**Background**
Plants with 38 kV metal-clad switchgear need a three-pole drawout vacuum circuit breaker. One operator must be able to withdraw it, test it and put it back. The cells exist, and their contacts, rails and sockets stay as they are.

**Goals**
- ANSI/IEEE C37 ratings: 38 kV, 60 Hz, 2000 A without fans; 21 kA breaking at 38 kV; 56 kA close and latch; 150 kV impulse, 80 kV for one minute; five cycles.
- Local and remote closing and tripping. A trip wins at any moment of a closing. One closing must be possible with the supply lost.
- Ready to close again within 12 s.
- A closed breaker can't be released to move; its release gives 5 mm at most.
- Control circuits can be connected for testing while the main contacts are apart.

**Constraints**
- Cell front: 1136 mm wide, 1676 mm high. Depth over everything: 1450 mm at most. Mass: 620 kg at most, for the stations' lift trucks.
- Six fixed contacts, 79 mm in diameter, in columns 381 mm apart, at heights of 690 and 1300 mm. Each may stand 3 mm off its place.
- Wheel track 941 mm. Racking nut M30 x 3.5 on the centreline, 94 mm up. Earth contact 398 mm right of centre.
- Two 24-way control sockets, guides 224 mm apart, 200 mm behind the plugs in the test position; mating takes 200 N.
- Supply 48 V DC, fused at 10 A for the drive and 20 A for tripping.
- Loads: 40 N m on the racking crank; 500 N on the release or as a pull on the handle.
- Indoors. 150 a year, at a factory cost of 15,000 dollars at most.
- The maker is a switchgear works with its own sheet-metal and machine shop. Its gear hobber has no radial feed, and its deburring drum takes sheets up to 300 mm long.

# The design

## What 38 kV and 2000 A ask for

For the 150 kV impulse I keep 320 mm of open air between live metal and earth, except at the side gussets. The pole insulators are therefore 345 mm long. Neighbouring poles can't have that much: at 381 mm pitch, with live parts 150 mm across their bolt heads, 231 mm remains. A 6 mm laminate barrier stands in each gap.

Stems and connectors are held to 2.5 A/mm². The moving stem, 36 mm across, carries 2000/1018 = 2.0 A/mm². The flexible connector, 70 x 12 mm, carries 2000/840 = 2.4 A/mm².

Each contact spring has 8 mm wire, a mean diameter of 36 mm and 4.5 coils, so its rate is about 193 N/mm. Preloaded by 12 mm it gives 2.3 kN as the contacts touch. After 5 mm of wipe it gives 3.3 kN.

## Choices that shape the breaker

| Question | Chosen | Rejected, and why |
|---|---|---|
| Way the interrupters stand | Upright, between the two arms of each pole | Lying front to rear. The depth limit less 322 mm of operator and handle and 385 mm of arms leaves 743 mm. Air (320), interrupter (290) and stem drive (195) need 805 mm. |
| Closing energy | A spring, charged by a motor | A direct solenoid. The contact and opening springs alone take about 85 J; in some 60 ms that is 1.4 kW, or 30 A at 48 V before losses, from a supply fused at 10 A. Above all, it couldn't close without supply. |
| Letting a trip win | A toggle between cam and jack shaft, folded by the trip shaft | Cutting off the close command. That does nothing once the spring is released. |
| Charging gear | Worm, 45:1 | Spur gears, which need a ratchet or brake to hold a half-charged spring. |
| Pole supports | Cast aluminium | Copper, at 3.3 times the mass and a higher price. |

## Storing and releasing the closing stroke

The closing spring has 10 mm wire, a 54 mm mean diameter and 14 coils: 45 N/mm. A 30 mm crank compresses it by 60 mm, from 1.3 to 4.0 kN, which stores (1.3 + 4.0)/2 x 60 = 159 J. The latch holds the crank 12° past dead centre and the cam peaks 24° before the far one, so about 151 J of it is out by the cam's peak. I estimate that the other springs take about 100 J up to there. Whether the rest covers friction is still to be tested.

The crank asks for about 90 N m at its worst, and the gear motor gives 110 N m at the wheel. By hand, half a turn of the wheel takes 22.5 turns of the crank.

Released, the spring turns a cam. Follower, coupling bars and toggle pass the motion to the jack shaft, which swings 40°. Three insulating push rods and angle levers lift the stems 20 mm and then load the contact springs. The cam lifts fast while the contacts travel and slowly while it presses them home.

The toggle's knee stands just past its dead centre. A kicker on the trip shaft has an eccentric face, which wedges the knee back through. The cam then folds the toggle and no longer drives the contacts.

A freewheel in a slipping collar brakes the cam shaft when the spring throws it back. A polyurethane sleeve catches the follower when the spring runs down with the toggle folded.

## One pedal for moving the truck

The pedal travels 60 mm. It lifts the position stop, uncovers the racking screw and pulls an interlock bar down past the latches. The bar frees the trip latch first, then the close latch, so the breaker leaves its place open and discharged.

On a closed breaker, a lever on the jack shaft stands under the bar's shoulder. The shoulder slopes along the arc of the lever's end, 2 mm above it, so the pedal stops after 2 mm, before the bar's ramp reaches the trip latch. A level shoulder that lets the lever pass would leave 4 mm.

A separate lever folds down and slides the control plugs back by 200 mm. Their harness rolls in one loop on a tray.

## Meeting contacts that stand out of place

Thirty copper fingers ring each arm's head. Their retainer has a 15 mm hole on a 12 mm shoulder screw, so it floats 1.5 mm. The retainer sits about halfway between the fingers' two contact points, so their tips reach 3 mm off axis.

## Pieces and how they are made

At 150 a year, press tools don't pay for the frame's sheets. The contact fingers are blanked, since 27,000 are needed. Most of the frame is cut from flat sheet and folded.

| Pieces | Material | Process and what it asks |
|---|---|---|
| Base pan, shield, uprights | S235, 3 and 5 mm | Laser, fold, weld, paint; bend radii and open seams |
| Operator housing | S355, 4 mm | Laser, fold, weld |
| Covers, ducts | DC01, 1.5 to 2.5 mm | Laser, fold |
| Jack shaft and its levers | S355 | Shaft turned and ground; levers laser cut, pin holes reamed in line after welding |
| Cam, pawls, worm | 16MnCr5 | Case hardened; then bores, bearing seats and the faces of cam and pawls are ground or wire cut |
| Worm wheel | Bronze CuAl10 | Gaps milled on five axes, since the hobber can't throat it |
| Pole supports | A356 | Sand cast round one core; 1° draft, 4° on the fins, 3 mm stock on milled faces |
| Arms, terminal bars, fingers | Copper ETP | Turned, sawn or blanked, then silvered |
| Interrupters | Alumina, 304L, Kovar, OFHC copper, copper-chromium | Brazed shut in a vacuum furnace |
| Insulators; posts | Cast epoxy; porcelain | Cast round inserts; fired, inserts cemented in |
| Barriers; push rods | GPO-3; G10 | Routed; sawn and drilled |
| Clear covers | PC | Vacuum formed, 1° draft |

Bought: gear motor, solenoids, switches, relay, damper, freewheel, bearings, connectors, terminals, flexible connectors and fasteners.

## Order of assembly

1. Weld and paint the base; fit wheels and earth bar.
2. Bolt on the shield, then the frame with its three poles.
3. Fit pedal linkage and racking screw.
4. Build the operator on the bench with its loom, and bolt it on. Pin the push rods and set each pole's wipe at its rod eye.
5. Fit guards and terminal box, then posts, arms, barriers and clear covers.
6. Fit the plug carriage, lay the truck harness, and close the ducts over it.

## Check against the brief

| Target | Verdict |
|---|---|
| 2000 A without fans, 21 kA, 56 kA, 150 and 80 kV, five cycles | To be tested |
| Trip wins at any moment | Provided for by the toggle; to be tested through the whole stroke |
| Local and remote closing and tripping; closing without supply | Provided for: a button and a coil for each latch; a hand crank charges the spring. The model has the crank's socket but not yet the crank, which must come with the breaker. That the spring closes the breaker fully is to be tested |
| Ready within 12 s | Met: 180° at 20°/s = 9 s |
| Release gives 5 mm at most when closed | Met for the free travel: 2 mm. Missed at the tread under 500 N, where the pedal's tilt and the interlock bar's bending add several millimetres; the latches stay untouched. A deeper bar and a longer, closer guide for the pedal must hold the rest to 5 - 2 = 3 mm. Their sizes have still to be worked out; the model below doesn't have them, and they hold up its release |
| Test connection, 200 mm | Met: 200 mm of plug travel; the 200 N push is to be tested |
| 1136 x 1676 mm front | Met: drawn 2 x 568 = 1136 mm wide and 1676 mm high |
| Depth 1450 mm | Met: 1297 mm with the plug lever upright or the plugs pushed home, and 1440 mm in between, when the folded lever reaches out furthest. Its grip therefore sits only 365 mm from the pivot; 110 mm more would take it out to 1550 mm |
| Mass 620 kg | Met: the pieces add up to about 554 kg, which is the listed mass. It rests on rough densities, so the first breaker must be weighed |
| Fixed contacts, wheel track, racking nut, earth contact, sockets | Met as drawn: arms 381 mm apart at 690 and 1300 mm, wheels 2 x 470.5 = 941 mm apart, screw M30 x 3.5 at 94 mm, earth bar at 398 mm, plug guides 224 mm apart. The 3 mm of contact offset is taken up, but it uses the retainer's whole float; how far the arms may stand off their own places has still to be worked out |
| 10 A and 20 A fuses | Met: motor 8 A running; trip coil 20 A for about 50 ms. The motor's starting current is to be tested |
| 40 N m on the crank | To be tested |
| 500 N on release or handle | Pedal 201 MPa at its bolt holes, against a yield of 355 MPa; handle tube 58 MPa, against 235 MPa; the rest of both load paths to be tested |
| Indoors | Provided for: an open build (IP00), its frame painted and most of its mechanism zinc plated |
| 15,000 dollars | Not costed, which must be done before release. Folded sheet, aluminium supports and bought electrics serve it |

Trade-offs I accept, except where I name a change:

- The side gussets stand only 298 mm from live metal, behind the outer barriers. The impulse test must prove that.
- The worm wheel takes about two hours to mill. A gear maker could hob it.
- A close command given before the spring is charged must be given again.
- The trip coil suits the short pulse, not 20 A without end. If the breaker sticks, the fuse lets it burn, and it must be replaced before the breaker goes back into service. I put no cut-out in its circuit, since that could block a good trip.
- Sheets too long for the drum are brushed by hand, which can leave a sharp edge. Each gets a sharp-edge test before painting or plating, and more brushing where it fails.
- The front brackets are drilled for castors, which aren't included. Without them the truck rests on its rear wheels and front wall, so one operator can't roll it out. Two must come with it, rated for the front's share of 620 kg and swinging clear of the plug lever, and the front wall must be trimmed off the floor. Their size, their seat on the brackets and the trim have still to be worked out; the model below has none of this, and it holds up the breaker's release.

design.py (build123d, millimetres) builds the pieces and their assembly, and ends with product, the parts list, where each made piece names the folder of its shop programs. Its other words: bodies: what moves as one, the first standing still; joins: how the copies of a body hold; joints: a tree, each at 0 in the pose drawn; stops: copies that meet at the end of a range; loops: pins that close a linkage; couples: gears, screws, belts and cables; followers: pushed along until they touch; springs: their two ends; order: each copy with the way it comes from, and how far; show: about six seconds of the product at work; bends: pressed aside as the other moves; yearly: how many are made in a year; spec: the ratings, loads, sizes and flows of such a product; drives: what moves each axis; tools: tool points with their payload; harnesses: wires and cables with their ends, holds and runs, cut to length; fills: oil, gas, sand, potting or vacuum in a vessel, not drawn. Part 1 of 7:

FILE: design.py
"""The shield's face is y = 0. Frame sheets are drawn from that datum, pole pieces from their pole's middle plane,
levers from their pivot and round pieces along z."""
from contextlib import contextmanager
from functools import cache
from math import acos, atan2, cos, degrees, dist, pi, radians, sin, sqrt, tan

from build123d import *


def polar(centre, radius, angle):
    return (centre[0] + radius * cos(radians(angle)), centre[1] + radius * sin(radians(angle)))


def heading(a, b):
    return degrees(atan2(b[1] - a[1], b[0] - a[0]))


def meet(a, reach_a, b, reach_b):
    """Where two links from a and b are pinned together, on the left of the line from a to b."""
    span = dist(a, b)
    return polar(a, reach_a, heading(a, b) + degrees(acos((reach_a ** 2 + span ** 2 - reach_b ** 2) / (2 * reach_a * span))))


def about(middle, width):
    return (middle - width / 2, middle + width / 2)


def both(*points):
    """The points and their mirror images in the first coordinate."""
    return [(hand * u, v) for u, v in points for hand in HANDS]


def symmetric(*half):
    """A closed outline from its right half."""
    return [*half, *[(-p[0], *p[1:]) for p in reversed(half)]]


O, HANDS = (0, 0), (1, -1)
CLEAR = {3: 3.4, 4: 4.5, 5: 5.5, 6: 6.6, 8: 9, 10: 11, 12: 13.5, 16: 17.5}
PITCH = {3: 0.5, 4: 0.7, 5: 0.8, 6: 1, 8: 1.25, 10: 1.5, 12: 1.75, 16: 2, 20: 1.5, 30: 3.5, 120: 2}
HEXAGON = {4: (7, 2.8, 3.2), 5: (8, 3.5, 4.7), 6: (10, 4, 5.2), 8: (13, 5.3, 6.8), 10: (16, 6.4, 8.4), 12: (18, 7.5, 10.8), 16: (24, 10, 14.8), 20: (30, 12.5, 18)}  # flats, head, nut
WASHER = {4: (4.3, 9, 0.8), 5: (5.3, 10, 1), 6: (6.4, 12, 1.6), 8: (8.4, 16, 1.6), 10: (10.5, 20, 2), 12: (13, 24, 2.5), 16: (17, 30, 3)}
WIDE_WASHER = {6: (6.4, 18, 1.6), 8: (8.4, 24, 2), 10: (10.5, 30, 2.5), 12: (13, 37, 3), 16: (17, 50, 3)}
WELD_NUT = {8: (14, 6.5, 10.5), 10: (17, 8, 12.5), 12: (19, 10, 14.8)}  # DIN 929: flats, height, pilot
CONICAL_WASHER = {8: (8.4, 18, 2), 10: (10.5, 23, 2.5), 12: (13, 29, 3), 16: (17, 39, 4)}  # DIN 6796, pressed flat
CONTACT_WASHER = {5: (10, 1), 6: (12, 1.2), 8: (16, 1.4), 10: (20, 1.6), 12: (24, 1.6), 16: (32, 2.5)}  # NF E 25-511, pressed flat: outside, thickness
CLINCH = {3: (4.2, 6.3, 1.5), 4: (5.4, 7.9, 2), 5: (6.4, 8.7, 2), 6: (8.7, 11, 4)}  # self-clinching nuts by thread: hole, outside, height
CLIP = {8: (6, 12, 0.7), 12: (9, 18.5, 1.1), 16: (12, 23, 1.3)}  # by shaft: groove, outside, thickness
SHOULDER = {6: (5, 9.5, 10, 4.5), 8: (6, 11, 13, 5.5), 10: (8, 13, 16, 7), 12: (10, 16, 18, 9)}  # by shoulder: thread, its length, head, its height
PLAY, PRESS, FLOAT = 0.06, 0.03, 0.3  # a running fit; a press fit; the end float of a lever
SEAT, SLIP, SEAM = 0.01, 0.2, 0.5  # the grip of a ball bearing's seat; the play of a cut hole that is welded on; the gap at a folded corner
DRAFT, CAST_STOCK, CAST_FILLET, PIN_NECK = 1, 3, 2.5, 3.5

# Base
BASE_HALF, BASE_FRONT, DECK, BASE_T = 497, -40, 210, 5
BASE_IN, FRONT_IN, UNDER = BASE_HALF - BASE_T, BASE_FRONT + BASE_T, DECK - BASE_T
SIDE_FOOT, SIDE_END, DECK_END, TONGUE_END = 6, 600, 617, 678
DECK_TONGUES = ((-160, -2), (312, 452))
CROSS_Y, CROSS_FOOT, CROSS_BOLT_Z = (517, 523), 162, 180
CASTOR_X, CASTOR_WIDTH, CASTOR_Z, CASTOR_REACH = 408, 116, 122, 168
WING_OUT, GUIDE_Z, GUIDE_T, SHUTTER_ROLLER = 554, 132, 16, (545, 132)
GUIDE_Y, GUIDE_WIDTH = (8, 518), 32
GUIDE_STUDS = [(75 + 120 * k, GUIDE_Z) for k in range(4)]
WHEEL_X, WHEEL_Y, WHEEL_D, WHEEL_WIDTH = 470.5, 518, 84, 42
WHEEL_BOX_X, WHEEL_BOX_BOLTS = 444, ((407, WHEEL_D / 2), (580, WHEEL_D / 2))
SIDE_BOLTS, LOCK_BOLTS = ((-19, 26), (110, 26)), ((204, 118), (204, 178))
EARTH_X, EARTH_HANGER_Y, EARTH_HANGER_Z, EARTH_BAR_Z, EARTH_BOLT_PITCH = 398, (78, 606), 118, (74, 104), 32
EARTH_STRAP, EARTH_HANGER_HALF = (65, 4), 33
SWITCH_HANGER, SWITCH_PIN_X = (-97, 630, 163), -78
RATING_X, RATING_PITCH = 233, 42

# Racking screw, pedal and interlock
SCREW_Z, SCREW_BLOCK_Y, SCREW_BLOCK_Z, SCREW_BLOCK_HALF, SCREW_PIN_Y = 94, (30, 105), (44, 130), 52, 18
SCREW_BUSH_FLANGE = 3.5
HANGER_T, SCREW_WEB_Y, RIB_KNEE = 6, 92, 125
PEDAL_X, PEDAL_TRAVEL, PEDAL_BOLT_Z, PEDAL_BOLT_PITCH = 270, 60, 139, 22
LINK_Y, LINK_WIDTH, SPLICE_Z = (-22, -17), 26, (295, 321)
ROCKER, ROCKER_PIN, ROCKER_Y = (156, 72), (PEDAL_X, 108), (-16.7, -11.7)
ROCKER_ANGLE = heading(ROCKER, ROCKER_PIN)
ROCKER_SWING = ROCKER_ANGLE - heading(ROCKER, (PEDAL_X, ROCKER_PIN[1] - PEDAL_TRAVEL))
ROCKER_SPRING_ARM, SPRING_STUD, SPRING_STUD_Z = 90, (209, -14), 192
LINK_SPRING, LINK_SPRING_Z = (PEDAL_X + 7, -40), (470, 638)
BAR_X, BAR_LEG_Y, BAR_STUDS, BRIDGE_Z = (256, 261), -124, ((-106, 1129), (-106, 1218)), (575, 605)

# Control plugs and their lever
PLUG, PLUG_PLATE_Y, PLUG_ROD_PITCH, PLUG_ROD_D, PLUG_TRAVEL = (-260, 102), 570, 224, 16, 200
PLUG_RODS = [(x, PLUG[1]) for x in about(PLUG[0], PLUG_ROD_PITCH)]
PLUG_FACE, PLUG_ROD_ENDS, GUIDE_PIN_FLATS, GUIDE_PIN_TAP = PLUG_PLATE_Y + 4, (-7, PLUG_PLATE_Y + 22), 22, 26
BLOCK_PITCH, BLOCK_DEPTH, BLOCK_DOWEL_PITCH, WAY_PITCH = 70, 26, 102, 13
BLOCK_WAYS = [((column - 2.5) * WAY_PITCH, (1.5 - row) * WAY_PITCH) for row in range(4) for column in range(6)]
EMPTY_WAYS = (1, 3, 7, 9, 14, 20)
HANGER_BOLT_X, GUIDE_TUBE, GUIDE_TUBE_D, YOKE_Y = (-169, -401), 130, 25, (10, 18)
PLUG_STOP_Y = PLUG_PLATE_Y - GUIDE_TUBE - PLUG_TRAVEL - 2.5
HARNESS_WINDOW, CRADLE_SCREWS = about(PLUG[0], 130), [(x, 146) for x in about(PLUG[0], 160)]
LEVER_X, LEVER_PIVOT, LEVER_WIDTH, LEVER_T, GRIP_Z = -276.5, (-80, 45), 30, 8, 410
LEVER_GUIDE_BOLTS, LEVER_GUIDE_T = [(x, z) for x in (-288, -246) for z in (15, 106)], 4
CATCH_BOLTS, CLIP_SEAT, GRIP_D, CLIP_T = ((-262, 399), (-262, 422)), (-312, -64), 20, 0.6

# Shield and pole frame
HEIGHT, SHIELD_HALF, SHIELD_T, STRIP_WIDTH = 1676, 568, 3, 30
UPRIGHT_X, UPRIGHT_T = (410, 488), 5
FRAME_Y = SHIELD_T + UPRIGHT_T
UPRIGHT_BOLTS = both(*[(472, 229 + 259.5 * k) for k in range(6)])
FOOT_BOLTS, FILLER_BOLTS = both((160, 229)), both((258, 1356))
RAIL_Z, RAIL_BOLT_X, RAIL_CHANNEL, RAIL_DEPTH, POLE_PLATE_T = (839, 1022, 1118, 1301), 430, (50, 5), 30, 8
HOUSING_BOLTS = both(*[(245, z) for z in RAIL_Z[:3]])
CLEAT_BOLT_X, CLEAT_Z, CLEAT_SCREW_Y = 232, (690, 1526), 125
CLEAT_LEGS, CLEAT_T = (60, 140), 6
SPARE_HOLES = ((328, 560), (351, 560))
POSITION_PLATE, INDEX_LINE, INDEX_WIDTH, INDEX_DEPTH = (541, 1189), ((23, -17), (23, 17)), 2, 0.4
LIFTING_EYE = (455, 48, 1610)

# Guards, ducts and covers
GUARD_HALF, GUARD_DEPTH, GUARD_Z, GUARD_T, GUARD_BEND = 419, 139, (651, 931), 2, 8
GUARD_BOLTS = both((295, GUARD_Z[0] + 22), (295, GUARD_Z[1] - 22))
BRIDGE_COVER_X, BRIDGE_COVER_Z, BRIDGE_COVER_BOLTS = (232, 369), (459, 648), ((218, 560), (383, 560))
DUCT_X, DUCT_DEPTH, DUCT_Z, DUCT_T, DUCT_CORNER, DUCT_END = (-520, -461), 57, (1540, 1597), 2, (-422, 1497), 107
DUCT_BOLTS = ((-535, 420), (-535, 900), (-535, 1400), (-535, 1545), (-380, 1525), (-30, 1525))
DUCT_TAB, DUCT_TAB_SCREW = (-440, 1620), (-499, 1611)  # the screw's nut stands clear of the upright
DUCT_CLEATS, DUCT_CLEAT_T, DUCT_CLEAT_RISE = ((-16, 493), (-16, 1150)), 3, 24
DUCT_CLEAT_FEET = [(-503, z + DUCT_CLEAT_RISE) for _, z in DUCT_CLEATS]
DUCT_PLATE_SCREW, CHUTE, CHUTE_SLOPE, CHUTE_BOLT = (-494, 330), (-443, 307), -32, (12, 14)
INLET_X, INLET_DEPTH, INLET_Z, INLET_BOLT, HARNESS_HOLE = (-348, -280), 90, (127, 295), (-312, 308), (-314, 160)
HARNESS_HOLE_D, GROMMET_D, SLEEVE_D = 40, 32, 36
TROUGH_X, TROUGH_BACK, TROUGH_FLOOR, TROUGH_T, TROUGH_SCREWS = (-365, -160), 32, 122, 3, ((-207, 138), (-289, 138))
TRAY_X, TRAY_END, TRAY_Z, TRAY_T, TRAY_SCREW = (-472, -186), 400, 128, 2, (-384, 147)
BOX_X, BOX_Y, BOX_Z, BOX_T = (-328, 88), (-176, -98), (1350, 1558), 2.5
BOX_SCREWS = ((-292, 1366), (-256, 1366), (15, 1366), (46, 1366), (-126, 1541))
BOX_STAY_X, BOX_STAY_Z, BOX_RAIL_Z, BOX_RAIL_SCREWS = (-290, 50), (1425, 1490), 1457, (-185, 20)
BOX_ENTRY_X, BOX_ENTRY_Z, RELAY_X = (-250, -210), 1516, -34
TERMINALS, TERMINAL_WIDTH, TERMINAL_PITCH = 13, 8, 8.5
TERMINAL_X = [RELAY_X - TERMINAL_PITCH * (TERMINALS + 1 - k) for k in range(TERMINALS + 1)]  # the earth terminal, then the numbered ones
RELAY_WIDTH, RELAY_HALF, CLAMP_DEPTH = 30, 38, 22
RELAY_CLAMPS = {"11": (9, 1), "12": (21, 1), "14": (4, -1), "A1": (15, -1), "A2": (26, -1)}  # along the rail; on top or underneath
TERMINAL_TIERS = ((CLAMP_DEPTH, 33), (38, 21))  # a terminal's rear and front clamps: from the box's back, and from the rail's middle
HOOD_X, HOOD_Y, HOOD_TOP, HOOD_SCREWS, CONDUIT = (93, 276), (-187, -109), 1408, ((-173, 1299), (-125, 1299)), (179, -148)
HOOD, HOOD_THROAT, SOCKET_HEIGHT, INSERT, INSERT_RISE = (118, 43), 78, 28, (104, 34), 12
SOCKET_SCREWS = [(x, y) for x in about(CONDUIT[0], 130) for y in about(CONDUIT[1], 32)]
HANDLE, HANDLE_SLOPE, HANDLE_D, HANDLE_HALF, HANDLE_BOLTS = (-296, 886), 33.7, 27, 290, (153, 180)
HANDLE_FEET = [polar(HANDLE, s, HANDLE_SLOPE) for s in HANDLE_BOLTS]
HANDLE_SEAT, HANDLE_SHOULDER = 26, HANDLE_HALF - 7

# Operator housing
HOUSING_HALF, HOUSING_FRONT, HOUSING_Z, HOUSING_T, ROOF_T, COVER_T = 274, -216, (786, 1311), 4, 3, 1.5
WALL, BACK, CEILING = HOUSING_HALF - HOUSING_T, FRAME_Y - HOUSING_T, HOUSING_Z[1] - ROOF_T
COVER_SCREW_X, COVER_SCREW_IN, LIP_BACK = (-248, 56, 248), 15, HOUSING_FRONT + COVER_T + ROOF_T
BUTTON_X, WINDOW_X, COUNTER_Z = 92, -234, 856
NOTICES, NOTICE_T, NOTICE_PITCH = ((156, 1230), (-106, 1049)), 1.5, 126
NOTICE_SCREWS = [(x, z) for middle, z in NOTICES for x in about(middle, NOTICE_PITCH)]
SILL_BOLT, EARTH_SCREW, KEYHOLE = (-169, 844), (-169, 810), (-22, 1243)

# Jack shaft; angles run from +y toward +z
JACK, JACK_D, JACK_SWING, JACK_ARM, JACK_BOSS, HEAVY_BOSS = (-80, 845), 45, 40, 55, 30, 33.5
JACK_PEAK, JACK_SPIGOT = JACK_SWING + 2, 70  # of the cam's two degrees of overtravel, play and bending take one
POLE_LEVER_ANGLE, DRIVE_ANGLE, LATCH_ANGLE, FLAG_ANGLE, BLOCK_ANGLE = -86, 160, 70, 110, 64
LATCH_ARM, FLAG_ARM, BLOCK_ARM, LEVER_END = 85, 50, 84, 15
EYE_GAP, CHEEK_T, JACK_PIN_X, JACK_FLANGE_PITCH = 43, 6, 320, 88
JACK_BOLTS = [(y, JACK[1]) for y in about(JACK[0], JACK_FLANGE_PITCH)]
JACK_PIN, DRIVE_PIN = polar(JACK, JACK_ARM, POLE_LEVER_ANGLE), polar(JACK, JACK_ARM, DRIVE_ANGLE)
DAMPER_X, STOP_X, SHELF_Z, DAMPER_STROKE = -102, -66, (890, 910), 15
SHELF_BOLTS = [(y, sum(SHELF_Z) / 2) for y in about(DRIVE_PIN[0], 24)]
OPENING_X, OPENING_TRUNNION, OPENING_LENGTH, OPENING_PRELOAD, SEAT_NECK = 215, (-135, 940), 148, 52, 12
OPENING_REACH, OPENING_ANGLE = dist(DRIVE_PIN, OPENING_TRUNNION), heading(DRIVE_PIN, OPENING_TRUNNION)
OPENING_SEATS = [OPENING_REACH + 18 + SEAT_NECK + s for s in (0, OPENING_LENGTH)]  # along the opening rod from the jack shaft's pin
OPENING_ROD = (26, OPENING_SEATS[1] + OPENING_PRELOAD + 18)
LUG_SEAT, LUG_Z, BRACKET_HALF = BACK - 20, (886, 936), 31
BRACKET_Y, BRACKET_BOLTS = (LUG_SEAT - 10, LUG_SEAT), [(OPENING_X, z) for z in about(sum(LUG_Z) / 2, 26)]
AUXILIARY, AUXILIARY_PITCH = (-147, 1252), 32

# Charging gear and closing spring
CHARGE, CHARGE_D, GEAR_X = (-120, 1205), 25, -92
MODULE, WHEEL_TEETH, WHEEL_FACE, BACKLASH, WORM_D, THROAT_D, WORM_TURN = 2, 45, 16, 0.4, 24, 27, 270
LEAD_ANGLE, WORM_THREAD, WORM_SHOULDERS, UNDERCUT = atan2(MODULE, WORM_D), 18, (-48, 54), 3
WORM = (GEAR_X, CHARGE[1] - (MODULE * WHEEL_TEETH + WORM_D) / 2)
CASE_X, CASE_Y, CASE_FOOT, CASE_SOLE, CASE_WALL, LID_T = (-128, -68), about(CHARGE[0], 128), 1122, 1098, 16, 12
LID_SCREWS = [(y, z) for y in about(CHARGE[0], 112) for z in (1178, 1256)]
MOTOR_SCREWS, MOTOR_FACE, MOTOR_SEAT, MOTOR_Y, NIPPLE = ((-120, 1170), (-78, 1120)), CASE_Y[1] + 10, CASE_Y[1] - 40, -31, (GEAR_X, CHARGE[1])
CRANK_NOTCH = ((3, -100), (3, -79, 3), (-18, -100))
TANG, TANG_T, WHEEL_ROOM, WHEEL_BUSH, WHEEL_KEY, BEARING_SPIGOT = (66, 73), 4, 102, (40, 44, 12), about(GEAR_X + 2, 28), 4
PLATE_X, PLATE_T, PLATE_FRONT, PLATE_FOOT, PLATE_BOLT_Z, PLATE_TOP_BOLT_Y = (-45, 64), 12, -160, 912, (960, 1070, 1230), -180
BEAM_FACE, BEAM_Z, BEAM_T, CARRIER_X = BACK - 36, 876, 20, CASE_X[0] - PLATE_T
PLATE_EDGES = ((BACK, (PLATE_FOOT, CEILING)), (BEAM_FACE, about(BEAM_Z, BEAM_T)))
PLATE_MIDDLES = [x + PLATE_T / 2 for x in (CARRIER_X, *PLATE_X)]
CARRIER_BOLTS, CARRIER_PINS = ((-170, 1110), (-76, 1110), (-140, 1292)), ((-144, 1110), (-100, 1110))
KEEPER_SCREWS = [polar(CHARGE, 30, angle) for angle in (20, 160)]
CASE_BOLTS = ((-116, -172), (-104, -112))
ROOF_BOLTS = [*CASE_BOLTS, *[(x + PLATE_T / 2, PLATE_TOP_BOLT_Y) for x in PLATE_X]]
CRANK_X, CRANK_ARM, CRANK_ANGLE = -156, 30, 102  # charged, the crank stands 12 degrees past its dead centre
DRIVER_PIVOT, DRIVER_HOOK, DRIVER_ANCHOR, KNOCK_OUT = (28, 40), (15, -10), (46, -6), polar(CHARGE, 66, 264)
CLOSING_X, TRUNNION, TRUNNION_FLAT, TRUNNION_Z = -192, (-120, 929), 66, (PLATE_FOOT, 1092)
CHEEK_X = CLOSING_X - 36
CRANK_PIN = polar(CHARGE, CRANK_ARM, CRANK_ANGLE)
CLOSING_SEATS = (30, dist(CRANK_PIN, TRUNNION) - 18)  # along the spring rod from the crank pin
EYE_SEAT = CLOSING_SEATS[0] - 6
CAM_X, CAM_T, CAM_PIN_X, CAM_ROOT, CAM_ROLLER_D, CAM_GAP, CAM_DROP = 38, 16, 21, 1, 32, 0.12, 152
# Cam angle, and the rate at which it turns the jack shaft: fast while the contacts travel, then slow, so that the spring's torque alone presses them home
CAM_RATES = ((2, 0), (20, 0.83), (36, 0.83), (52, 0.25), (98, 0.15), (144, 0))
FOLLOWER, FOLLOWER_ARM, FOLLOWER_ANGLE = (-25, 1137), 97, 169.5
BUFFER, BUFFER_SLEEVE = (-76, 1093), (18, 28, 97)  # catches the follower when the cam throws it with the toggle folded
CAM_ROLLER = polar(FOLLOWER, FOLLOWER_ARM, FOLLOWER_ANGLE)

# Rebound brake: a freewheel lets the cam shaft run forward; thrown back by the spring, it drags the freewheel round in a collar that slips at 60 N m
FREEWHEEL_D, FREEWHEEL_WIDTH, FREEWHEEL_X, FREEWHEEL_KEY = 52, 15, (CAM_X + CAM_T / 2 + PLATE_X[1]) / 2, (9.4, 14.4)  # CSK 25 P
BRAKE_PIN, BRAKE_EAR, BRAKE_SCREW, BRAKE_STACK = polar(O, 48, 35), 12, 41, (8.2, 16, 5.6)  # the disc springs stand 6.1 high when free

# Trip-free toggle: its knee stands 0.9 behind the line from cam roller to drive lever
TOGGLE_LENGTH, TOGGLE_LEAN, TOGGLE_FOLD, TOGGLE_STOP, TOGGLE_STOP_D = 90, 0.6, 67, (62, -5), 10
TOGGLE_EYE, TOGGLE_HORN, HORN_R, BUSH_D, BUSH_LENGTH = 18, (114, -6.5), 4, 14, 15
TOGGLE_ANGLE = heading(DRIVE_PIN, CAM_ROLLER) - TOGGLE_LEAN
KNEE = polar(DRIVE_PIN, TOGGLE_LENGTH, TOGGLE_ANGLE)
COUPLING_LENGTH, COUPLING_ANGLE, COUPLING_WIDTH, COUPLING_GAP = dist(CAM_ROLLER, KNEE), heading(CAM_ROLLER, KNEE), 26, CAM_T
KICKER_X, KICKER_ARM, KICKER_THROW, KICKER_ANGLE, TOGGLE_SPRING_X, TOGGLE_ANCHOR = CAM_X + COUPLING_GAP / 2, 84, 20, 191, 58, (-14, 932)

# Latches: each pawl stands on the tangent of its roller's path
PAWL_X, PAWL_T, PAWL_REACH, PAWL_TAIL, PAWL_HEEL, PAWL_HUB, PAWL_SWING, LATCH_SWING = -5, 12, 80, 28, 25, 15, 24, 20
PAWL_REST, PAWL_ANCHOR, PAWL_STOP_D, DOG_PIN, DOG_T, DOG_HUB = (11, 22), (50, 34.3), 10, (-22, 9), 8, 15
ROLLER_D, ROLLER_WIDTH, ROLLER_RACE, ROLLER_FLANGE, ROLLER_STUD = 32, 14, 17, 0.6, 25  # cam follower KRV 32
ECCENTRIC_D, ECCENTRIC_THROW, ECCENTRIC_COLLAR, ECCENTRIC_PIN, ROLLER_X = 18, 1.5, 2.5, 13.5, PAWL_X - (ROLLER_WIDTH - PAWL_T) / 2
LATCH_D, NEEDLE_CUP, NEEDLE_GRIP, LATCH_PLAY = 20, 26, 0.04, 0.03  # needle bearings HK 2012
PAWL_END, ROLLER_SEAT, DOG_ANGLE = PAWL_REACH - ROLLER_D / 2, ROLLER_X - ROLLER_FLANGE, heading(O, DOG_PIN)
DOG_X, STOP_ARM_T = (PAWL_X - FLOAT - DOG_T, PAWL_X + PAWL_T + FLOAT), 15
STOP_PIN_X = ROLLER_SEAT - STOP_ARM_T / 2
TRIP_ANGLE = LATCH_ANGLE + JACK_SWING + 90
TRIP = polar(polar(JACK, LATCH_ARM, LATCH_ANGLE + JACK_SWING), -PAWL_REACH, TRIP_ANGLE)
CLOSE = (TRIP[0], 1196)
STOP_ARM = sqrt(dist(CHARGE, CLOSE) ** 2 - PAWL_REACH ** 2)
STOP_ANGLE = heading(CHARGE, CLOSE) - degrees(atan2(PAWL_REACH, STOP_ARM))  # when charged
LATCHES = {"close": (CLOSE, STOP_ANGLE - 90, 1), "trip": (TRIP, TRIP_ANGLE, -1)}  # pivot, way of the pawl, sense in which it lets go
BAIL_ARM, BAIL_ANGLE, BAIL_ARM_X = 50, -100, (76.3, 244)
BAILS = {name: polar(pivot, BAIL_ARM, sense * BAIL_ANGLE) for name, (pivot, _, sense) in LATCHES.items()}
BUTTON_TRAVEL, BUTTON_TIP, BUTTON_WALLS, BUTTON_BOLTS, SOLENOID_X, SOLENOID_PITCH = 18, -47.5, (-163, -80), ((-121, 1050), (-121, 1097)), 135, 30
BUTTON_PIN = 10

# Close lock: while the breaker is closed it stands behind the close bail; a pin in the switch link takes it away as the breaker opens
LOCK, LOCK_X, LOCK_T, LOCK_SWING, LOCK_HOOK, LOCK_ANCHOR = (-98, 1128), 170, 5, 11, (-22, -3), (-120, 1076)
LOCK_LIFTER_ARM, LINK_ANGLE = 252, heading(JACK, AUXILIARY)
LOCK_LIFTER = polar(DRIVE_PIN, LOCK_LIFTER_ARM, LINK_ANGLE)

# Limit switches of the motor: one opens as the crank falls onto the close latch, the other while that latch is held off
LIMIT_SHAFTS = {"charged switch": CHARGE, "latch switch": CLOSE}
LIMIT_WIDTH, LIMIT_HOLES, LIMIT_REACH, LIMIT_PAD_T = 17.5, (-23.3, 2.1), 34.3, 5  # the holes from the plunger; the free roller from the holes
LIMIT_X, LOBE_BASE, LOBE_RISE, LOBE_GAP = PLATE_X[1] + PLATE_T + LIMIT_PAD_T + LIMIT_WIDTH / 2, 22, 4, 0.8
LIMIT_HEIGHT = LOBE_BASE + LOBE_GAP + LIMIT_REACH
LIMIT_SCREWS = [(y + v, z + LIMIT_HEIGHT) for y, z in LIMIT_SHAFTS.values() for v in LIMIT_HOLES]

# Flags
FLAG_X, POSITION_FLAG, CHARGE_FLAG, FLAG_TAIL, FLAG_TAIL_ANGLE = -260, (-148, 931), (-148, 1004), 110, 15
FLAG_PIN, FLAG_LINK_PIN = polar(JACK, FLAG_ARM, FLAG_ANGLE), polar(CHARGE_FLAG, FLAG_TAIL, FLAG_TAIL_ANGLE)
FLAG_LINK_X, COUNTER_SCREWS = FLAG_X - 2 - FLOAT, [(-200, z) for z in about(COUNTER_Z, 20)]

# Tabs of the electric units, and what holds the wiring
TAB_WIDTH, TAB_T, TAB_LENGTH, TAB_PITCH = 6.3, 0.8, 8, 12  # DIN 46244
AUXILIARY_SIZE, AUXILIARY_LENGTH, WAFERS = 52, 80, [13.5 + 11 * k for k in range(6)]
WAFER_TABS = {mark: 21 - 6 * k for k, mark in enumerate(("a1", "a1b", "a2", "a2b", "b1", "b1b", "b2", "b2b"))}  # each end of a contact has twin tabs
LIMIT_BACK, LIMIT_TABS = 11, {mark: sum(LIMIT_HOLES) / 2 + 8 * (k - 2.5) for k, mark in enumerate(("11", "12", "21", "22", "33", "34"))}
SOLENOID_SIZE, SOLENOID_TABS, MOTOR_TABS, COUNTER_END = 42, 35, (MOTOR_Y - 33, 1004), WINDOW_X + 20
TIE_BRIDGE, TIE_RISE, TIE_DROP, TIE_SLOT, TIE_BAR, TIE_HOLE_D = (14, 9, 12, 1.5), 10, 22, (8, 3), 6, 7
CONDUIT_TIE_X, DUCT_TIE_X, RISER_TIES, CHUTE_TIE = 75, -405, [1475 - 365 * k for k in range(4)], (45, -26)
DUCT_MIDDLE, RISER_X = sum(DUCT_Z) / 2, sum(DUCT_X) / 2
ROOF_TIES, LIMIT_TIE, HANGER_TIE = ((202, -182), (155, -182)), (126, -109), (12, -202)
COIL_TIES, LOOM_EARTH = [(109, z) for z in (1184, 1095)], (-172, 1266)
PLATE_TIES, CARRIER_TIES = [[(PLATE_FRONT + 10, z) for z in heights] for heights in ((1180, 1085), (1010, 930))]
BOX_TIES = {"top 1": (-156, 1536), "top 2": (-102, 1536), "side": (BOX_ENTRY_X[0], 1440), "foot 1": (-170, 1380), "foot 2": (-115, 1380)}
FEED_X, LOOP_ROOT, LOOP_ANGLE = -457, (-368, 325), 265
TRAY_TIES = {"feed 1": ((-360, 76), 150), "feed 2": ((FEED_X, 175), 90), "feed 3": ((FEED_X, LOOP_ROOT[1]), 90), "loop 1": (LOOP_ROOT, LOOP_ANGLE), "loop 2": (polar(LOOP_ROOT, 25, LOOP_ANGLE), LOOP_ANGLE)}
ARM_X, ARM_T, HARNESS_CLAMP, HARNESS_D, CLAMP_BAND, CLAMP_TAIL = -224, 4, (455, 140), 16, 2, 17
HARNESS_CLAMP_SCREW = (HARNESS_CLAMP[0], HARNESS_CLAMP[1] - CLAMP_TAIL)

# Poles
POLE_PITCH, ARM_Z, ARM_Y, SHROUD_END = 381, (690, 1300), 590, 975
POLES = (-POLE_PITCH, 0, POLE_PITCH)
POST_Y, POST_HEIGHT, POST_D, POST_SHED, POST_SEAT_D = 555, 420, 162, 25, 120
POST_SOCKET, POST_BRACKET_T, POST_BOLTS, POST_PLAY = (46, 43), 12, both((20, 735)), 3
INSULATOR_Y, INSULATOR_LENGTH, INSULATOR_Z = FRAME_Y + RAIL_DEPTH + POLE_PLATE_T, 345, (885, 1255)  # live metal keeps 320 of air to earth
SUPPORT_Y, SUPPORT_HALF, SUPPORT_WALL, LOWER_TOP, UPPER_FOOT = INSULATOR_Y + INSULATOR_LENGTH, 55, 16, 915, 1215
SUPPORT_PAD, BOLT_PAD, PAD_WIDTH, UPPER_TOP, PAD_FOOT, LOWER_FOOT = 3, 40, 56, ARM_Z[1] + 40, 860, 730
STRUT_BOLTS, TERMINAL_BOLTS = ((565, 878), (565, 1255)), both((19, 880))
BOTTLE_Y, BOTTLE_FOOT, CAP_HEIGHT, CERAMIC_HEIGHT, STEM_D = 485, 925, 20, 120, 36
BOTTLE_TOP = BOTTLE_FOOT + 2 * (CAP_HEIGHT + CERAMIC_HEIGHT) + 2
CERAMIC_D, CERAMIC_BORE, CAP_R, CAP_WALL, SEAL_LAP, STEM_INSERT = 150, 132, 72, 12, 6, (26, 36)
VAPOUR_SHIELD, END_SHIELD, LIP = (60, 66), (54, 34), 4  # radius and height; the radius of their rolled lips
SEAT_SCREWS, KEY_PIN_Y = both(*[(47, y) for y in about(BOTTLE_Y, 136)]), 27.5
FIXED_FACE, STROKE, CONTACT_T, CUP_HEIGHT, STEM_FOOT, BELLOWS_Z = 1076, 20, 5, 24, 835, (BOTTLE_FOOT + 2, 999)
CUP_D, CUP_SLOTS, CUP_SLOT_WIDTH, CUP_SLOT, CUP_NICK = 76, 10, 3, ((12, 12), (-13, 26)), ((-5.5, 22), (-5.5, 27))
CLAMP_BOLT, CLAMP_EAR, CLAMP_BACK, CONNECTOR_T, CONNECTOR_BOLTS = (BOTTLE_Y - 32, 855), 20, BOTTLE_Y + 28, 12, both((23.5, 855))
ELBOW, ELBOW_ARM, ELBOW_SPREAD, FORK_GAP, FORK_SLOT, FORK_ROOT = (425, 769), 77, -88, 47, (48, 74), 2
WIPE, OVERTRAVEL, SADDLE_HEIGHT, CONTACT_SEAT = 5, 1, 24, STEM_FOOT - 11
STEM_PIN = (BOTTLE_Y, ELBOW[1] - STROKE - WIPE)  # the forks lie level when the breaker is latched shut, so they push straight up the stem
SLIDE_BLOCK, SLIDE_SCREW, SADDLE_HALF = 18, 25, FORK_GAP / 2 - 1
SADDLE_GUIDE = (about(BOTTLE_Y, SLIDE_BLOCK - 1 + SLIP), (LOWER_FOOT, ELBOW[1] + 12))
ELBOW_ANGLE = heading(ELBOW, STEM_PIN)
ROD_PIN = polar(ELBOW, ELBOW_ARM, ELBOW_ANGLE + ELBOW_SPREAD)
ROD_LENGTH, ROD_ANGLE, ROD_D, ROD_BUSH_D = dist(JACK_PIN, ROD_PIN), heading(JACK_PIN, ROD_PIN), 30, 18
ROD_SOCKET, FERRULE_STUD, FERRULE_SOCKET = (14, 50), (26, 66), (71, 111)  # along the rod from the jack shaft's pin
FINGERS, FINGER_T, FINGER_Z, RETAINER_T, RETAINER_HOLE, RETAINER_RECESS = 30, 6, (293, 376), 3, 15, 6.5
TULIP_D, ARM_HEAD, RETAINER_Z, GARTER_Z = 79, (295, 317), 332, (303, 313, 353, 363)  # tulip 79
SHROUD_R, SHROUD_CONE, HOOD_THREAD, HOOD_SEAT = 65, (235, 280), 120, (289, 300)  # the hood's thread

# Barriers
BARRIER_T, BARRIER_Z, BARRIER_END, PHASE_BARRIER_T = 5, (228, 1640), 705, 6
BARRIER_OUT = UPRIGHT_X[1] + BARRIER_T
GUSSET_BOLTS, BARRIER_BOLTS, LUG_BOLTS = [(42, z) for z in (300, 480, 700)], [(42, z) for z in (1070, 1450)], ((213, 240), (265, 243))
CLEAR_Y, CLEAR_T, CLEAR_FOOT, CLEAR_HALF = (665, 695), 3.2, 322, UPRIGHT_X[1] - POLE_PITCH - 0.1
ARM_OPENING = 2 * SHROUD_R + 4  # the clear covers come off over the arms
TIE, OUTER_SPACERS, INNER_SPACERS = (322, 1626), [(676, z) for z in (1030, 1618)], [(676, z) for z in (1060, 1588)]


# The closing linkage's motion

def jack_angle(cam):
    """Where the cam holds the jack shaft, so many degrees into the closing stroke."""
    def turned_by(end):
        spans = [(min(max(end - a, 0), b - a), rate, (following - rate) / (b - a)) for (a, rate), (b, following) in zip(CAM_RATES, CAM_RATES[1:])]
        return sum(span * (rate + change * span / 2) for span, rate, change in spans)

    return JACK_PEAK * turned_by(cam) / turned_by(CAM_DROP)


def cam_point(cam):
    """The point of the cam's face that is then under the roller."""
    def roller(angle):
        centre = meet(polar(JACK, JACK_ARM, DRIVE_ANGLE + jack_angle(angle)), dist(DRIVE_PIN, CAM_ROLLER), FOLLOWER, FOLLOWER_ARM)
        return polar(O, dist(CHARGE, centre), heading(CHARGE, centre) - 180 - angle)

    return polar(roller(cam), CAM_ROLLER_D / 2 + CAM_GAP, heading(roller(cam - 0.01), roller(cam + 0.01)) - 90)


def kicked_fold(jack):
    """How far the kicker's full swing folds the toggle while the jack shaft stands at that angle."""
    pin, centre = polar(JACK, JACK_ARM, DRIVE_ANGLE + jack), polar(TRIP, KICKER_THROW, KICKER_ANGLE + 90 - LATCH_SWING)
    flank = heading(O, TOGGLE_HORN) - degrees(acos((TOGGLE_EYE - HORN_R) / dist(O, TOGGLE_HORN)))
    way = heading(pin, centre) - degrees(acos((TOGGLE_EYE + KICKER_ARM + PLAY) / dist(pin, centre))) - flank
    knee = polar(pin, TOGGLE_LENGTH, way)
    return way - heading(knee, meet(knee, COUPLING_LENGTH, FOLLOWER, FOLLOWER_ARM)) - TOGGLE_ANGLE + heading(KNEE, CAM_ROLLER)


# Features. Each adds to, or cuts from, the part being built. Points across an axis are (y, z), (x, z) or (x, y).

CUT = Mode.SUBTRACT
WAYS = {"X": (1, 0, 0), "Y": (0, 1, 0), "Z": (0, 0, 1)}


def across(axis, start):
    return {"X": Plane.YZ.offset(start), "Y": Plane.XZ.offset(-start), "Z": Plane.XY.offset(start)}[axis]


def outline(points):
    """A face through corners (u, v) or (u, v, radius)."""
    if sum(a[0] * b[1] - b[0] * a[1] for a, b in zip(points, [*points[1:], points[0]])) < 0:
        points = points[::-1]
    with BuildSketch(mode=Mode.PRIVATE) as sketch:
        Polygon(*[p[:2] for p in points], align=None)
        for radius in sorted({p[2] for p in points if len(p) > 2}):
            fillet([v for v in sketch.vertices() if any(p[2:] == (radius,) and dist(p[:2], (v.X, v.Y)) < 1e-4 for p in points)], radius)
    return sketch.sketch


def plate(axis, span, shape, mode=Mode.ADD):
    """An outline or a sketch, extruded along the axis over span."""
    face = outline(shape) if isinstance(shape, list) else shape
    extrude(across(axis, min(span)) * face, abs(span[1] - span[0]), dir=WAYS[axis], mode=mode)


def rectangle(u, v, radius=0):
    return [(a, b, radius) if radius else (a, b) for a, b in ((u[0], v[0]), (u[1], v[0]), (u[1], v[1]), (u[0], v[1]))]


def block(x, y, z, mode=Mode.ADD):
    plate("Z", z, rectangle(x, y), mode)


def rounds(axis, span, d, *centres, mode=Mode.ADD):
    with BuildSketch(mode=Mode.PRIVATE) as sketch:
        with Locations(*(centres or [O])):
            Circle(d / 2)
    plate(axis, span, sketch.sketch, mode)


def holes(axis, span, d, *centres):
    rounds(axis, span, d, *centres, mode=CUT)


def link(a, radius_a, b, radius_b):
    """Two round ends and the tangents between them."""
    way, lean = heading(a, b), degrees(acos((radius_a - radius_b) / dist(a, b)))
    with BuildSketch(mode=Mode.PRIVATE) as sketch:
        with BuildLine():
            back = ThreePointArc(*[polar(a, radius_a, way + turn) for turn in (lean, 180, -lean)])
            nose = ThreePointArc(*[polar(b, radius_b, way + turn) for turn in (-lean, 0, lean)])
            Line(back @ 1, nose @ 0)
            Line(nose @ 1, back @ 0)
        make_face()
    return sketch.sketch


def slot(axis, span, width, a, b):
    plate(axis, span, link(a, width / 2, b, width / 2), CUT)


def tie_slots(axis, span, centre, angle=90):
    """A cable tie goes through them, round a bar that lies along the bundle."""
    length, width = TIE_SLOT
    for v in about(0, TIE_BAR + width):
        slot(axis, span, width, *[on_lever(centre, angle, (u, v)) for u in about(0, length - width)])


def folded(axis, span, path, t, radius=None):
    """Sheet bent along a path. The metal lies to the left of it; the inside radius is one thickness unless given."""
    radius, ways = radius or t, [heading(a, b) for a, b in zip(path, path[1:])]
    near, far = [path[0]], [polar(path[0], t, ways[0] + 90)]
    for corner, before, after in zip(path[1:], ways, ways[1:]):
        turn = (after - before + 180) % 360 - 180
        near.append((*corner, radius + t * (turn > 0)))
        far.append((*polar(corner, t / cos(radians(turn / 2)), before + turn / 2 + 90), radius + t * (turn < 0)))
    plate(axis, span, [*near, path[-1], polar(path[-1], t, ways[-1] + 90), *reversed(far)])


def turned(profile, mode=Mode.ADD):
    """A profile of (r, z) or (r, z, radius), revolved about z."""
    revolve(Plane.XZ * outline(profile), Axis.Z, mode=mode)


def tube(outside, bore, span):
    turned(rectangle((bore / 2, outside / 2), span))


def shaft(start, *steps, lead=0.5):
    """A stepped shaft along z with chamfered ends; each step is (diameter, where it ends)."""
    profile, z = [], start
    for d, end in steps:
        profile += [(d / 2, z), (d / 2, end)]
        z = end
    first, last = profile[0][0], profile[-1][0]
    turned([(0, start), (first - lead, start), (first, start + lead), *profile[1:-1], (last, z - lead), (last - lead, z), (0, z)])


def hexagon(flats, span, mode=Mode.ADD):
    plate("Z", span, [polar(O, flats / sqrt(3), 60 * k) for k in range(6)], mode)


def hexagon_head(flats, height):
    corner, cone = flats * 0.6, flats * 0.08
    hexagon(flats, (0, height))
    turned([(0, 0), (flats / 2 - 0.05, 0), (corner, cone), (corner, height - cone), (flats / 2 - 0.05, height), (0, height)], Mode.INTERSECT)


def on_lever(pivot, angle, point, sense=1):
    """Where a point of a lever lies once the lever stands on its pivot."""
    return polar(polar(pivot, point[0], angle), sense * point[1], angle + 90)


# Standard parts

def make_bolt(d, length):
    with BuildPart() as piece:
        hexagon_head(*HEXAGON[d][:2])
        turned([(0, -length), (d / 2 - 0.6, -length), (d / 2, 0.6 - length), (d / 2, 0), (0, 0)])
    return piece.part


def make_stud(d, length):
    with BuildPart() as piece:
        shaft(-length, (d, 0))
    return piece.part


def make_cap_screw(d, length):
    head, key = {4: (7, 3), 5: (8.5, 4), 6: (10, 5), 8: (13, 6), 10: (16, 8)}[d]
    with BuildPart() as piece:
        shaft(-length, (d, 0), (head, d))
        hexagon(key, (0.45 * d, d), CUT)
    return piece.part


def make_set_screw(d, length):
    with BuildPart() as piece:
        turned([(0, -length), (d / 2 - 0.6, -length), (d / 2, 0.6 - length), (d / 2, 0), (0, 0)])
        hexagon(d / 2, (-0.65 * d, 0), CUT)
    return piece.part


def make_pan_screw(d, length):
    head, height = {3: (5.6, 2.4), 4: (8, 3.1), 5: (9.5, 3.7), 6: (12, 4.6)}[d]
    with BuildPart() as piece:
        turned([(0, -length), (d / 2 - 0.5, -length), (d / 2, 0.5 - length), (d / 2, 0), (head / 2, 0), (head / 2, height, 0.55 * height), (0, height)])
        for wide, narrow in ((d, d / 5), (d / 5, d)):
            block(about(0, wide), about(0, narrow), (0.45 * height, height), CUT)
    return piece.part


def make_slotted_screw(d, length):
    """ISO 1580"""
    height = 0.6 * d
    with BuildPart() as piece:
        turned([(0, -length), (d / 2 - 0.5, -length), (d / 2, 0.5 - length), (d / 2, 0), (d, 0), (d, height, 0.55 * height), (0, height)])
        block((-d, d), about(0, 1.6), (height / 2, height), CUT)
    return piece.part


def make_sems(make_screw, d, length):
    """A screw with a captive toothed spring washer, which locks it and bites through paint to earth what it holds."""
    screw, (outside, t) = make_screw(d, length), CONTACT_WASHER[d]
    with BuildPart() as piece:
        add(screw)
        rounds("Z", (-t, 0), outside)
    return piece.part


def make_grease_nipple():
    """DIN 71412 A, M6"""
    with BuildPart() as piece:
        turned([(1, -5.5), (3, -5.5), (3, 3), (2.4, 4), (2.4, 6), (3.25, 7.5, 1), (2, 10), (1, 10)])
        hexagon(7, (0, 3))
        holes("Z", (0, 3), 2)
    return piece.part


def make_shoulder_screw(d, length):
    thread, thread_length, head, height = SHOULDER[d]
    with BuildPart() as piece:
        shaft(-thread_length, (thread, 0), (d - PLAY, length), (head, length + height))
        hexagon(d / 2, (length + height / 2, length + height), CUT)
    return piece.part


def make_nut(d, height=None):
    with BuildPart() as piece:
        hexagon_head(HEXAGON[d][0], height or HEXAGON[d][2])
        holes("Z", (0, d), d)
    return piece.part


def make_lock_nut(d):
    """ISO 7040"""
    (flats, _, height), collar = HEXAGON[d], 0.3 * d
    with BuildPart() as piece:
        hexagon_head(flats, height)
        turned([(0, height), (0.47 * flats, height), (0.4 * flats, height + collar), (0, height + collar)])
        holes("Z", (0, height + collar), d)
    return piece.part


def make_weld_nut(d):
    flats, height, pilot = WELD_NUT[d]
    with BuildPart() as piece:
        hexagon_head(flats, height)
        hexagon(flats, (0, height / 2))
        rounds("Z", (-1, 0), pilot - PLAY)
        holes("Z", (-1, height), d)
    return piece.part


def make_weld_screw(d, length):
    with BuildPart() as piece:
        shaft(-length, (d, 0), (2 * d, 2.2))
    return piece.part


def make_clinch_nut(d):
    shank, outside, height = CLINCH[d]
    with BuildPart() as piece:
        tube(outside, d, (0, height))
        tube(shank, d, (-0.9, 0))
    return piece.part

def make_ring(bore, outside, length):
    """Washers, bushes, bearing rings, and the room that a coil spring or bellows takes."""
    with BuildPart() as piece:
        tube(outside, bore, (0, length))
    return piece.part


def make_grooved_pin(d, length):
    with BuildPart() as piece:
        shaft(0, (d, length), lead=d / 10)
    return piece.part


def make_anchor_pin(d, length):
    """DIN 1469, with a neck for a spring's loop."""
    with BuildPart() as piece:
        shaft(0, (d, length - PIN_NECK - 1), (0.7 * d, length - PIN_NECK + 1), (d, length), lead=d / 10)
    return piece.part


def make_spring_pin(d, length):
    """Coiled from strip, and drawn as it sits in its drilled hole."""
    with BuildPart() as piece:
        shaft(0, (d + PRESS, length), lead=d / 10)
        holes("Z", (0, length), 0.55 * d)
    return piece.part


def make_clevis_pin(d, grip):
    groove, _, t = CLIP[d]
    with BuildPart() as piece:
        shaft(-grip - 4, (d - PLAY, -grip - t - 0.05), (groove, -grip), (d - PLAY, 0), (d + 5, 3))
    return piece.part


def make_clip(d):
    groove, outside, t = CLIP[d]
    with BuildPart() as piece:
        tube(outside, groove, (0, t))
        block((0, outside), about(0, 0.85 * groove), (0, t), CUT)
    return piece.part


# Base

def make_base_pan():
    """The front wall wraps round the corners and meets the sides in a mitred seam."""
    t, flat, bend, wrap = BASE_T, BASE_HALF - 2 * BASE_T, 2 * BASE_T, 20
    corner, eave, seam = BASE_FRONT + bend, DECK - bend, BASE_FRONT + bend + wrap
    deck, front, sides = (UNDER, DECK), (BASE_FRONT, FRONT_IN), (-BASE_HALF, BASE_HALF)
    with BuildPart() as piece:
        folded("Y", (corner, SIDE_END), [(BASE_HALF, SIDE_FOOT), (BASE_HALF, DECK), (-BASE_HALF, DECK), (-BASE_HALF, SIDE_FOOT)], t)
        folded("X", (-flat, flat), [(DECK_END, DECK), (BASE_FRONT, DECK), (BASE_FRONT, 0)], t)
        folded("Z", (0, eave - SEAM), [(-BASE_HALF, seam), (-BASE_HALF, BASE_FRONT), (BASE_HALF, BASE_FRONT), (BASE_HALF, seam)], t)
        plate("X", sides, [(corner, eave), (seam + SEAM, eave - wrap - SEAM), (seam + SEAM, 0), (seam, 0), (seam, eave - wrap - SEAM), (corner, eave - SEAM)], CUT)
        for tongue in DECK_TONGUES:
            block(tongue, (DECK_END, TONGUE_END), deck)
        block((240, 294), (BASE_FRONT, 0), (eave, DECK), CUT)
        holes("Z", deck, CLEAR[16], *[(x, POST_Y) for x in POLES])
        holes("Z", deck, CLEAR[8], SPRING_STUD)
        holes("Y", front, 40, (0, SCREW_Z))
        holes("Y", front, HARNESS_HOLE_D, HARNESS_HOLE)
        holes("Y", front, CLEAR[8], ROCKER)
        holes("Y", front, WELD_NUT[8][2], *LOCK_BOLTS, *LEVER_GUIDE_BOLTS)
        holes("Y", front, CLEAR[6], *TROUGH_SCREWS)
        block((64, 120), front, (0, 60), CUT)
        block((155, 208), front, (0, 36), CUT)
        block(about(PEDAL_X, 38), front, (21, PEDAL_BOLT_Z + 11), CUT)
        block((LEVER_X - 26, LEVER_X + 20), front, (27, 76), CUT)
        holes("X", sides, 16.2, (WHEEL_Y, WHEEL_D / 2))
        holes("X", sides, CLEAR[12], SHUTTER_ROLLER)
        holes("X", sides, CLEAR[10], *WHEEL_BOX_BOLTS, *SIDE_BOLTS, *GUIDE_STUDS)
    return piece.part


def make_ball_corner(bend, t):
    with BuildPart() as piece:
        Sphere(bend)
        Sphere(bend - t, mode=CUT)
        block((0, bend), (0, bend), (0, bend), Mode.INTERSECT)
    return piece.part


def make_cross_member():
    with BuildPart() as piece:
        plate("Y", CROSS_Y, symmetric((BASE_IN, CROSS_FOOT), (BASE_IN, UNDER - 6), (BASE_IN - 6, UNDER)))
        holes("Y", CROSS_Y, CLEAR[10], *[(x, CROSS_BOLT_Z) for x in (*about(RATING_X, RATING_PITCH), *HANGER_BOLT_X)])
        holes("Y", CROSS_Y, 13, (156, CROSS_BOLT_Z))
    return piece.part


def make_deck_strip():
    with BuildPart() as piece:
        block((DECK_TONGUES[0][1] - 14, DECK_TONGUES[1][0] + 14), (TONGUE_END - 66, TONGUE_END), (DECK, DECK + 3))
        holes("Z", (DECK, DECK + 3), POST_SEAT_D + 2, *[(x, POST_Y) for x in POLES])
    return piece.part


def make_rear_gusset():
    with BuildPart() as piece:
        plate("Y", about(0, BASE_T), [(0, 82), (0, UNDER - 6), (-6, UNDER), (-22, UNDER), (-22, 180), (-3, 82)])
    return piece.part


def make_castor_bracket():
    half, height = CASTOR_WIDTH / 2, 72
    with BuildPart() as piece:
        folded("Y", (-CASTOR_REACH, 0), [(-half, height), (-half, 0), (half, 0), (half, height)], BASE_T)
        plate("X", (-half, half), [(-CASTOR_REACH, 22), (-55, height), (-CASTOR_REACH, height)], CUT)
        holes("Z", (0, BASE_T), 14, *both((36, 18 - CASTOR_REACH)))
    return piece.part


def make_guide_bar():
    """Runs along the cell's wall; z points out from the side of the base."""
    with BuildPart() as piece:
        plate("Y", about(0, GUIDE_WIDTH), [(GUIDE_Y[0], 0), (GUIDE_Y[1], 0), (GUIDE_Y[1], GUIDE_T - 5), (GUIDE_Y[1] - 38, GUIDE_T), (GUIDE_Y[0], GUIDE_T)])
    return piece.part


def make_shield_wing():
    with BuildPart() as piece:
        block(about(0, WING_OUT - BASE_HALF), (0, BASE_T), (98, DECK - 1))
    return piece.part


def make_roller_boss():
    with BuildPart() as piece:
        tube(45, 12, (0, 12))
    return piece.part


def make_roller_stud():
    groove, _, t = CLIP[16]
    with BuildPart() as piece:
        shaft(-17, (12, 0), (38, 10), (16 - PLAY, 30.4), (groove, 30.45 + t), (16 - PLAY, 34))
        holes("Z", (24, 34), 8)
        hexagon(8, (27, 34), CUT)
    return piece.part


def make_shutter_roller():
    with BuildPart() as piece:
        turned([(8, 0), (21, 0, 1), (21, 17), (26, 17, 1), (26, 20, 1), (8, 20)])
    return piece.part


def make_wheel_box():
    rear, front = SIDE_END, 452
    with BuildPart() as piece:
        folded("Z", about(0, 62), [(BASE_IN, 565), (BASE_IN, rear), (WHEEL_BOX_X, rear), (WHEEL_BOX_X, front), (BASE_IN - BASE_T, front), (BASE_IN - BASE_T, 385)], BASE_T)
        holes("X", (WHEEL_BOX_X, WHEEL_BOX_X + BASE_T), 16.2, (WHEEL_Y, 0))
        holes("X", (BASE_IN - BASE_T, BASE_IN), CLEAR[10], *[(y, 0) for y, _ in WHEEL_BOX_BOLTS])
    return piece.part


def make_wheel():
    hub, tread, r = WHEEL_WIDTH / 2, 18, WHEEL_D / 2
    with BuildPart() as piece:
        turned([(8, -hub), (16, -hub), (16, -tread), (r, -tread, 5), (r, tread, 5), (16, tread), (16, hub), (8, hub)])
    return piece.part


def make_axle():
    pin = (BASE_HALF - WHEEL_BOX_X) / 2 + WIDE_WASHER[16][2] + 2
    with BuildPart() as piece:
        shaft(-pin - 7, (16 - PLAY, pin + 7), lead=1)
        holes("X", (-8, 8), 4, (0, -pin), (0, pin))
    return piece.part


def make_earth_hanger():
    (width, t), half, height = EARTH_STRAP, EARTH_HANGER_HALF, UNDER - EARTH_HANGER_Z
    with BuildPart() as piece:
        folded("Y", about(0, width), [(-half, height), (-half, 0), (half, 0), (half, height)], t, 1.5 * t)
        holes("Z", (0, t), CLEAR[8], *[(0, y) for y in about(0, EARTH_BOLT_PITCH)])
    return piece.part


def make_earth_spacer():
    with BuildPart() as piece:
        tube(18, CLEAR[8], (0, EARTH_HANGER_Z - EARTH_BAR_Z[1]))
    return piece.part


def make_earth_bar():
    with BuildPart() as piece:
        plate("Z", EARTH_BAR_Z, symmetric((10, -15), (10, 634), (2, 648)))
        holes("Z", (EARTH_BAR_Z[1] - 22, EARTH_BAR_Z[1]), 8, *[(0, y) for middle in EARTH_HANGER_Y for y in about(middle, EARTH_BOLT_PITCH)])
    return piece.part


def make_switch_hanger():
    half, height = 40, UNDER - SWITCH_HANGER[2]
    with BuildPart() as piece:
        folded("Y", about(0, 60), [(-half, height), (-half, 0), (half, 0), (half, height)], BASE_T)
        holes("Z", (0, BASE_T), CLEAR[10], (SWITCH_PIN_X - SWITCH_HANGER[0], 0))
    return piece.part


def make_switch_pin():
    """Works the cell's position switch."""
    with BuildPart() as piece:
        shaft(-22, (16, -15), (14, -14), (17, 0), (10, 28), lead=1)
    return piece.part


def make_rating_key():
    with BuildPart() as piece:
        plate("Y", (-BASE_T, 0), symmetric((6, 88), (41, 156), (41, 198)))
        holes("Y", (-BASE_T, 0), CLEAR[10], *both((RATING_PITCH / 2, CROSS_BOLT_Z)))
    return piece.part


def make_shield_angle():
    with BuildPart() as piece:
        folded("X", about(0, 2 * UPRIGHT_X[0] - 10), [(SHIELD_T, DECK + 38), (SHIELD_T, DECK), (SHIELD_T + 38, DECK)], 4)
        holes("Y", (0, 10), WELD_NUT[8][2], *FOOT_BOLTS)
    return piece.part


def make_deck_lug():
    middle = (LUG_BOLTS[0][0] + LUG_BOLTS[1][0]) / 2
    with BuildPart() as piece:
        plate("X", about(0, 8), rectangle(about(middle, 90), (DECK, DECK + 52)))
        holes("X", about(0, 8), 8, *LUG_BOLTS)
    return piece.part
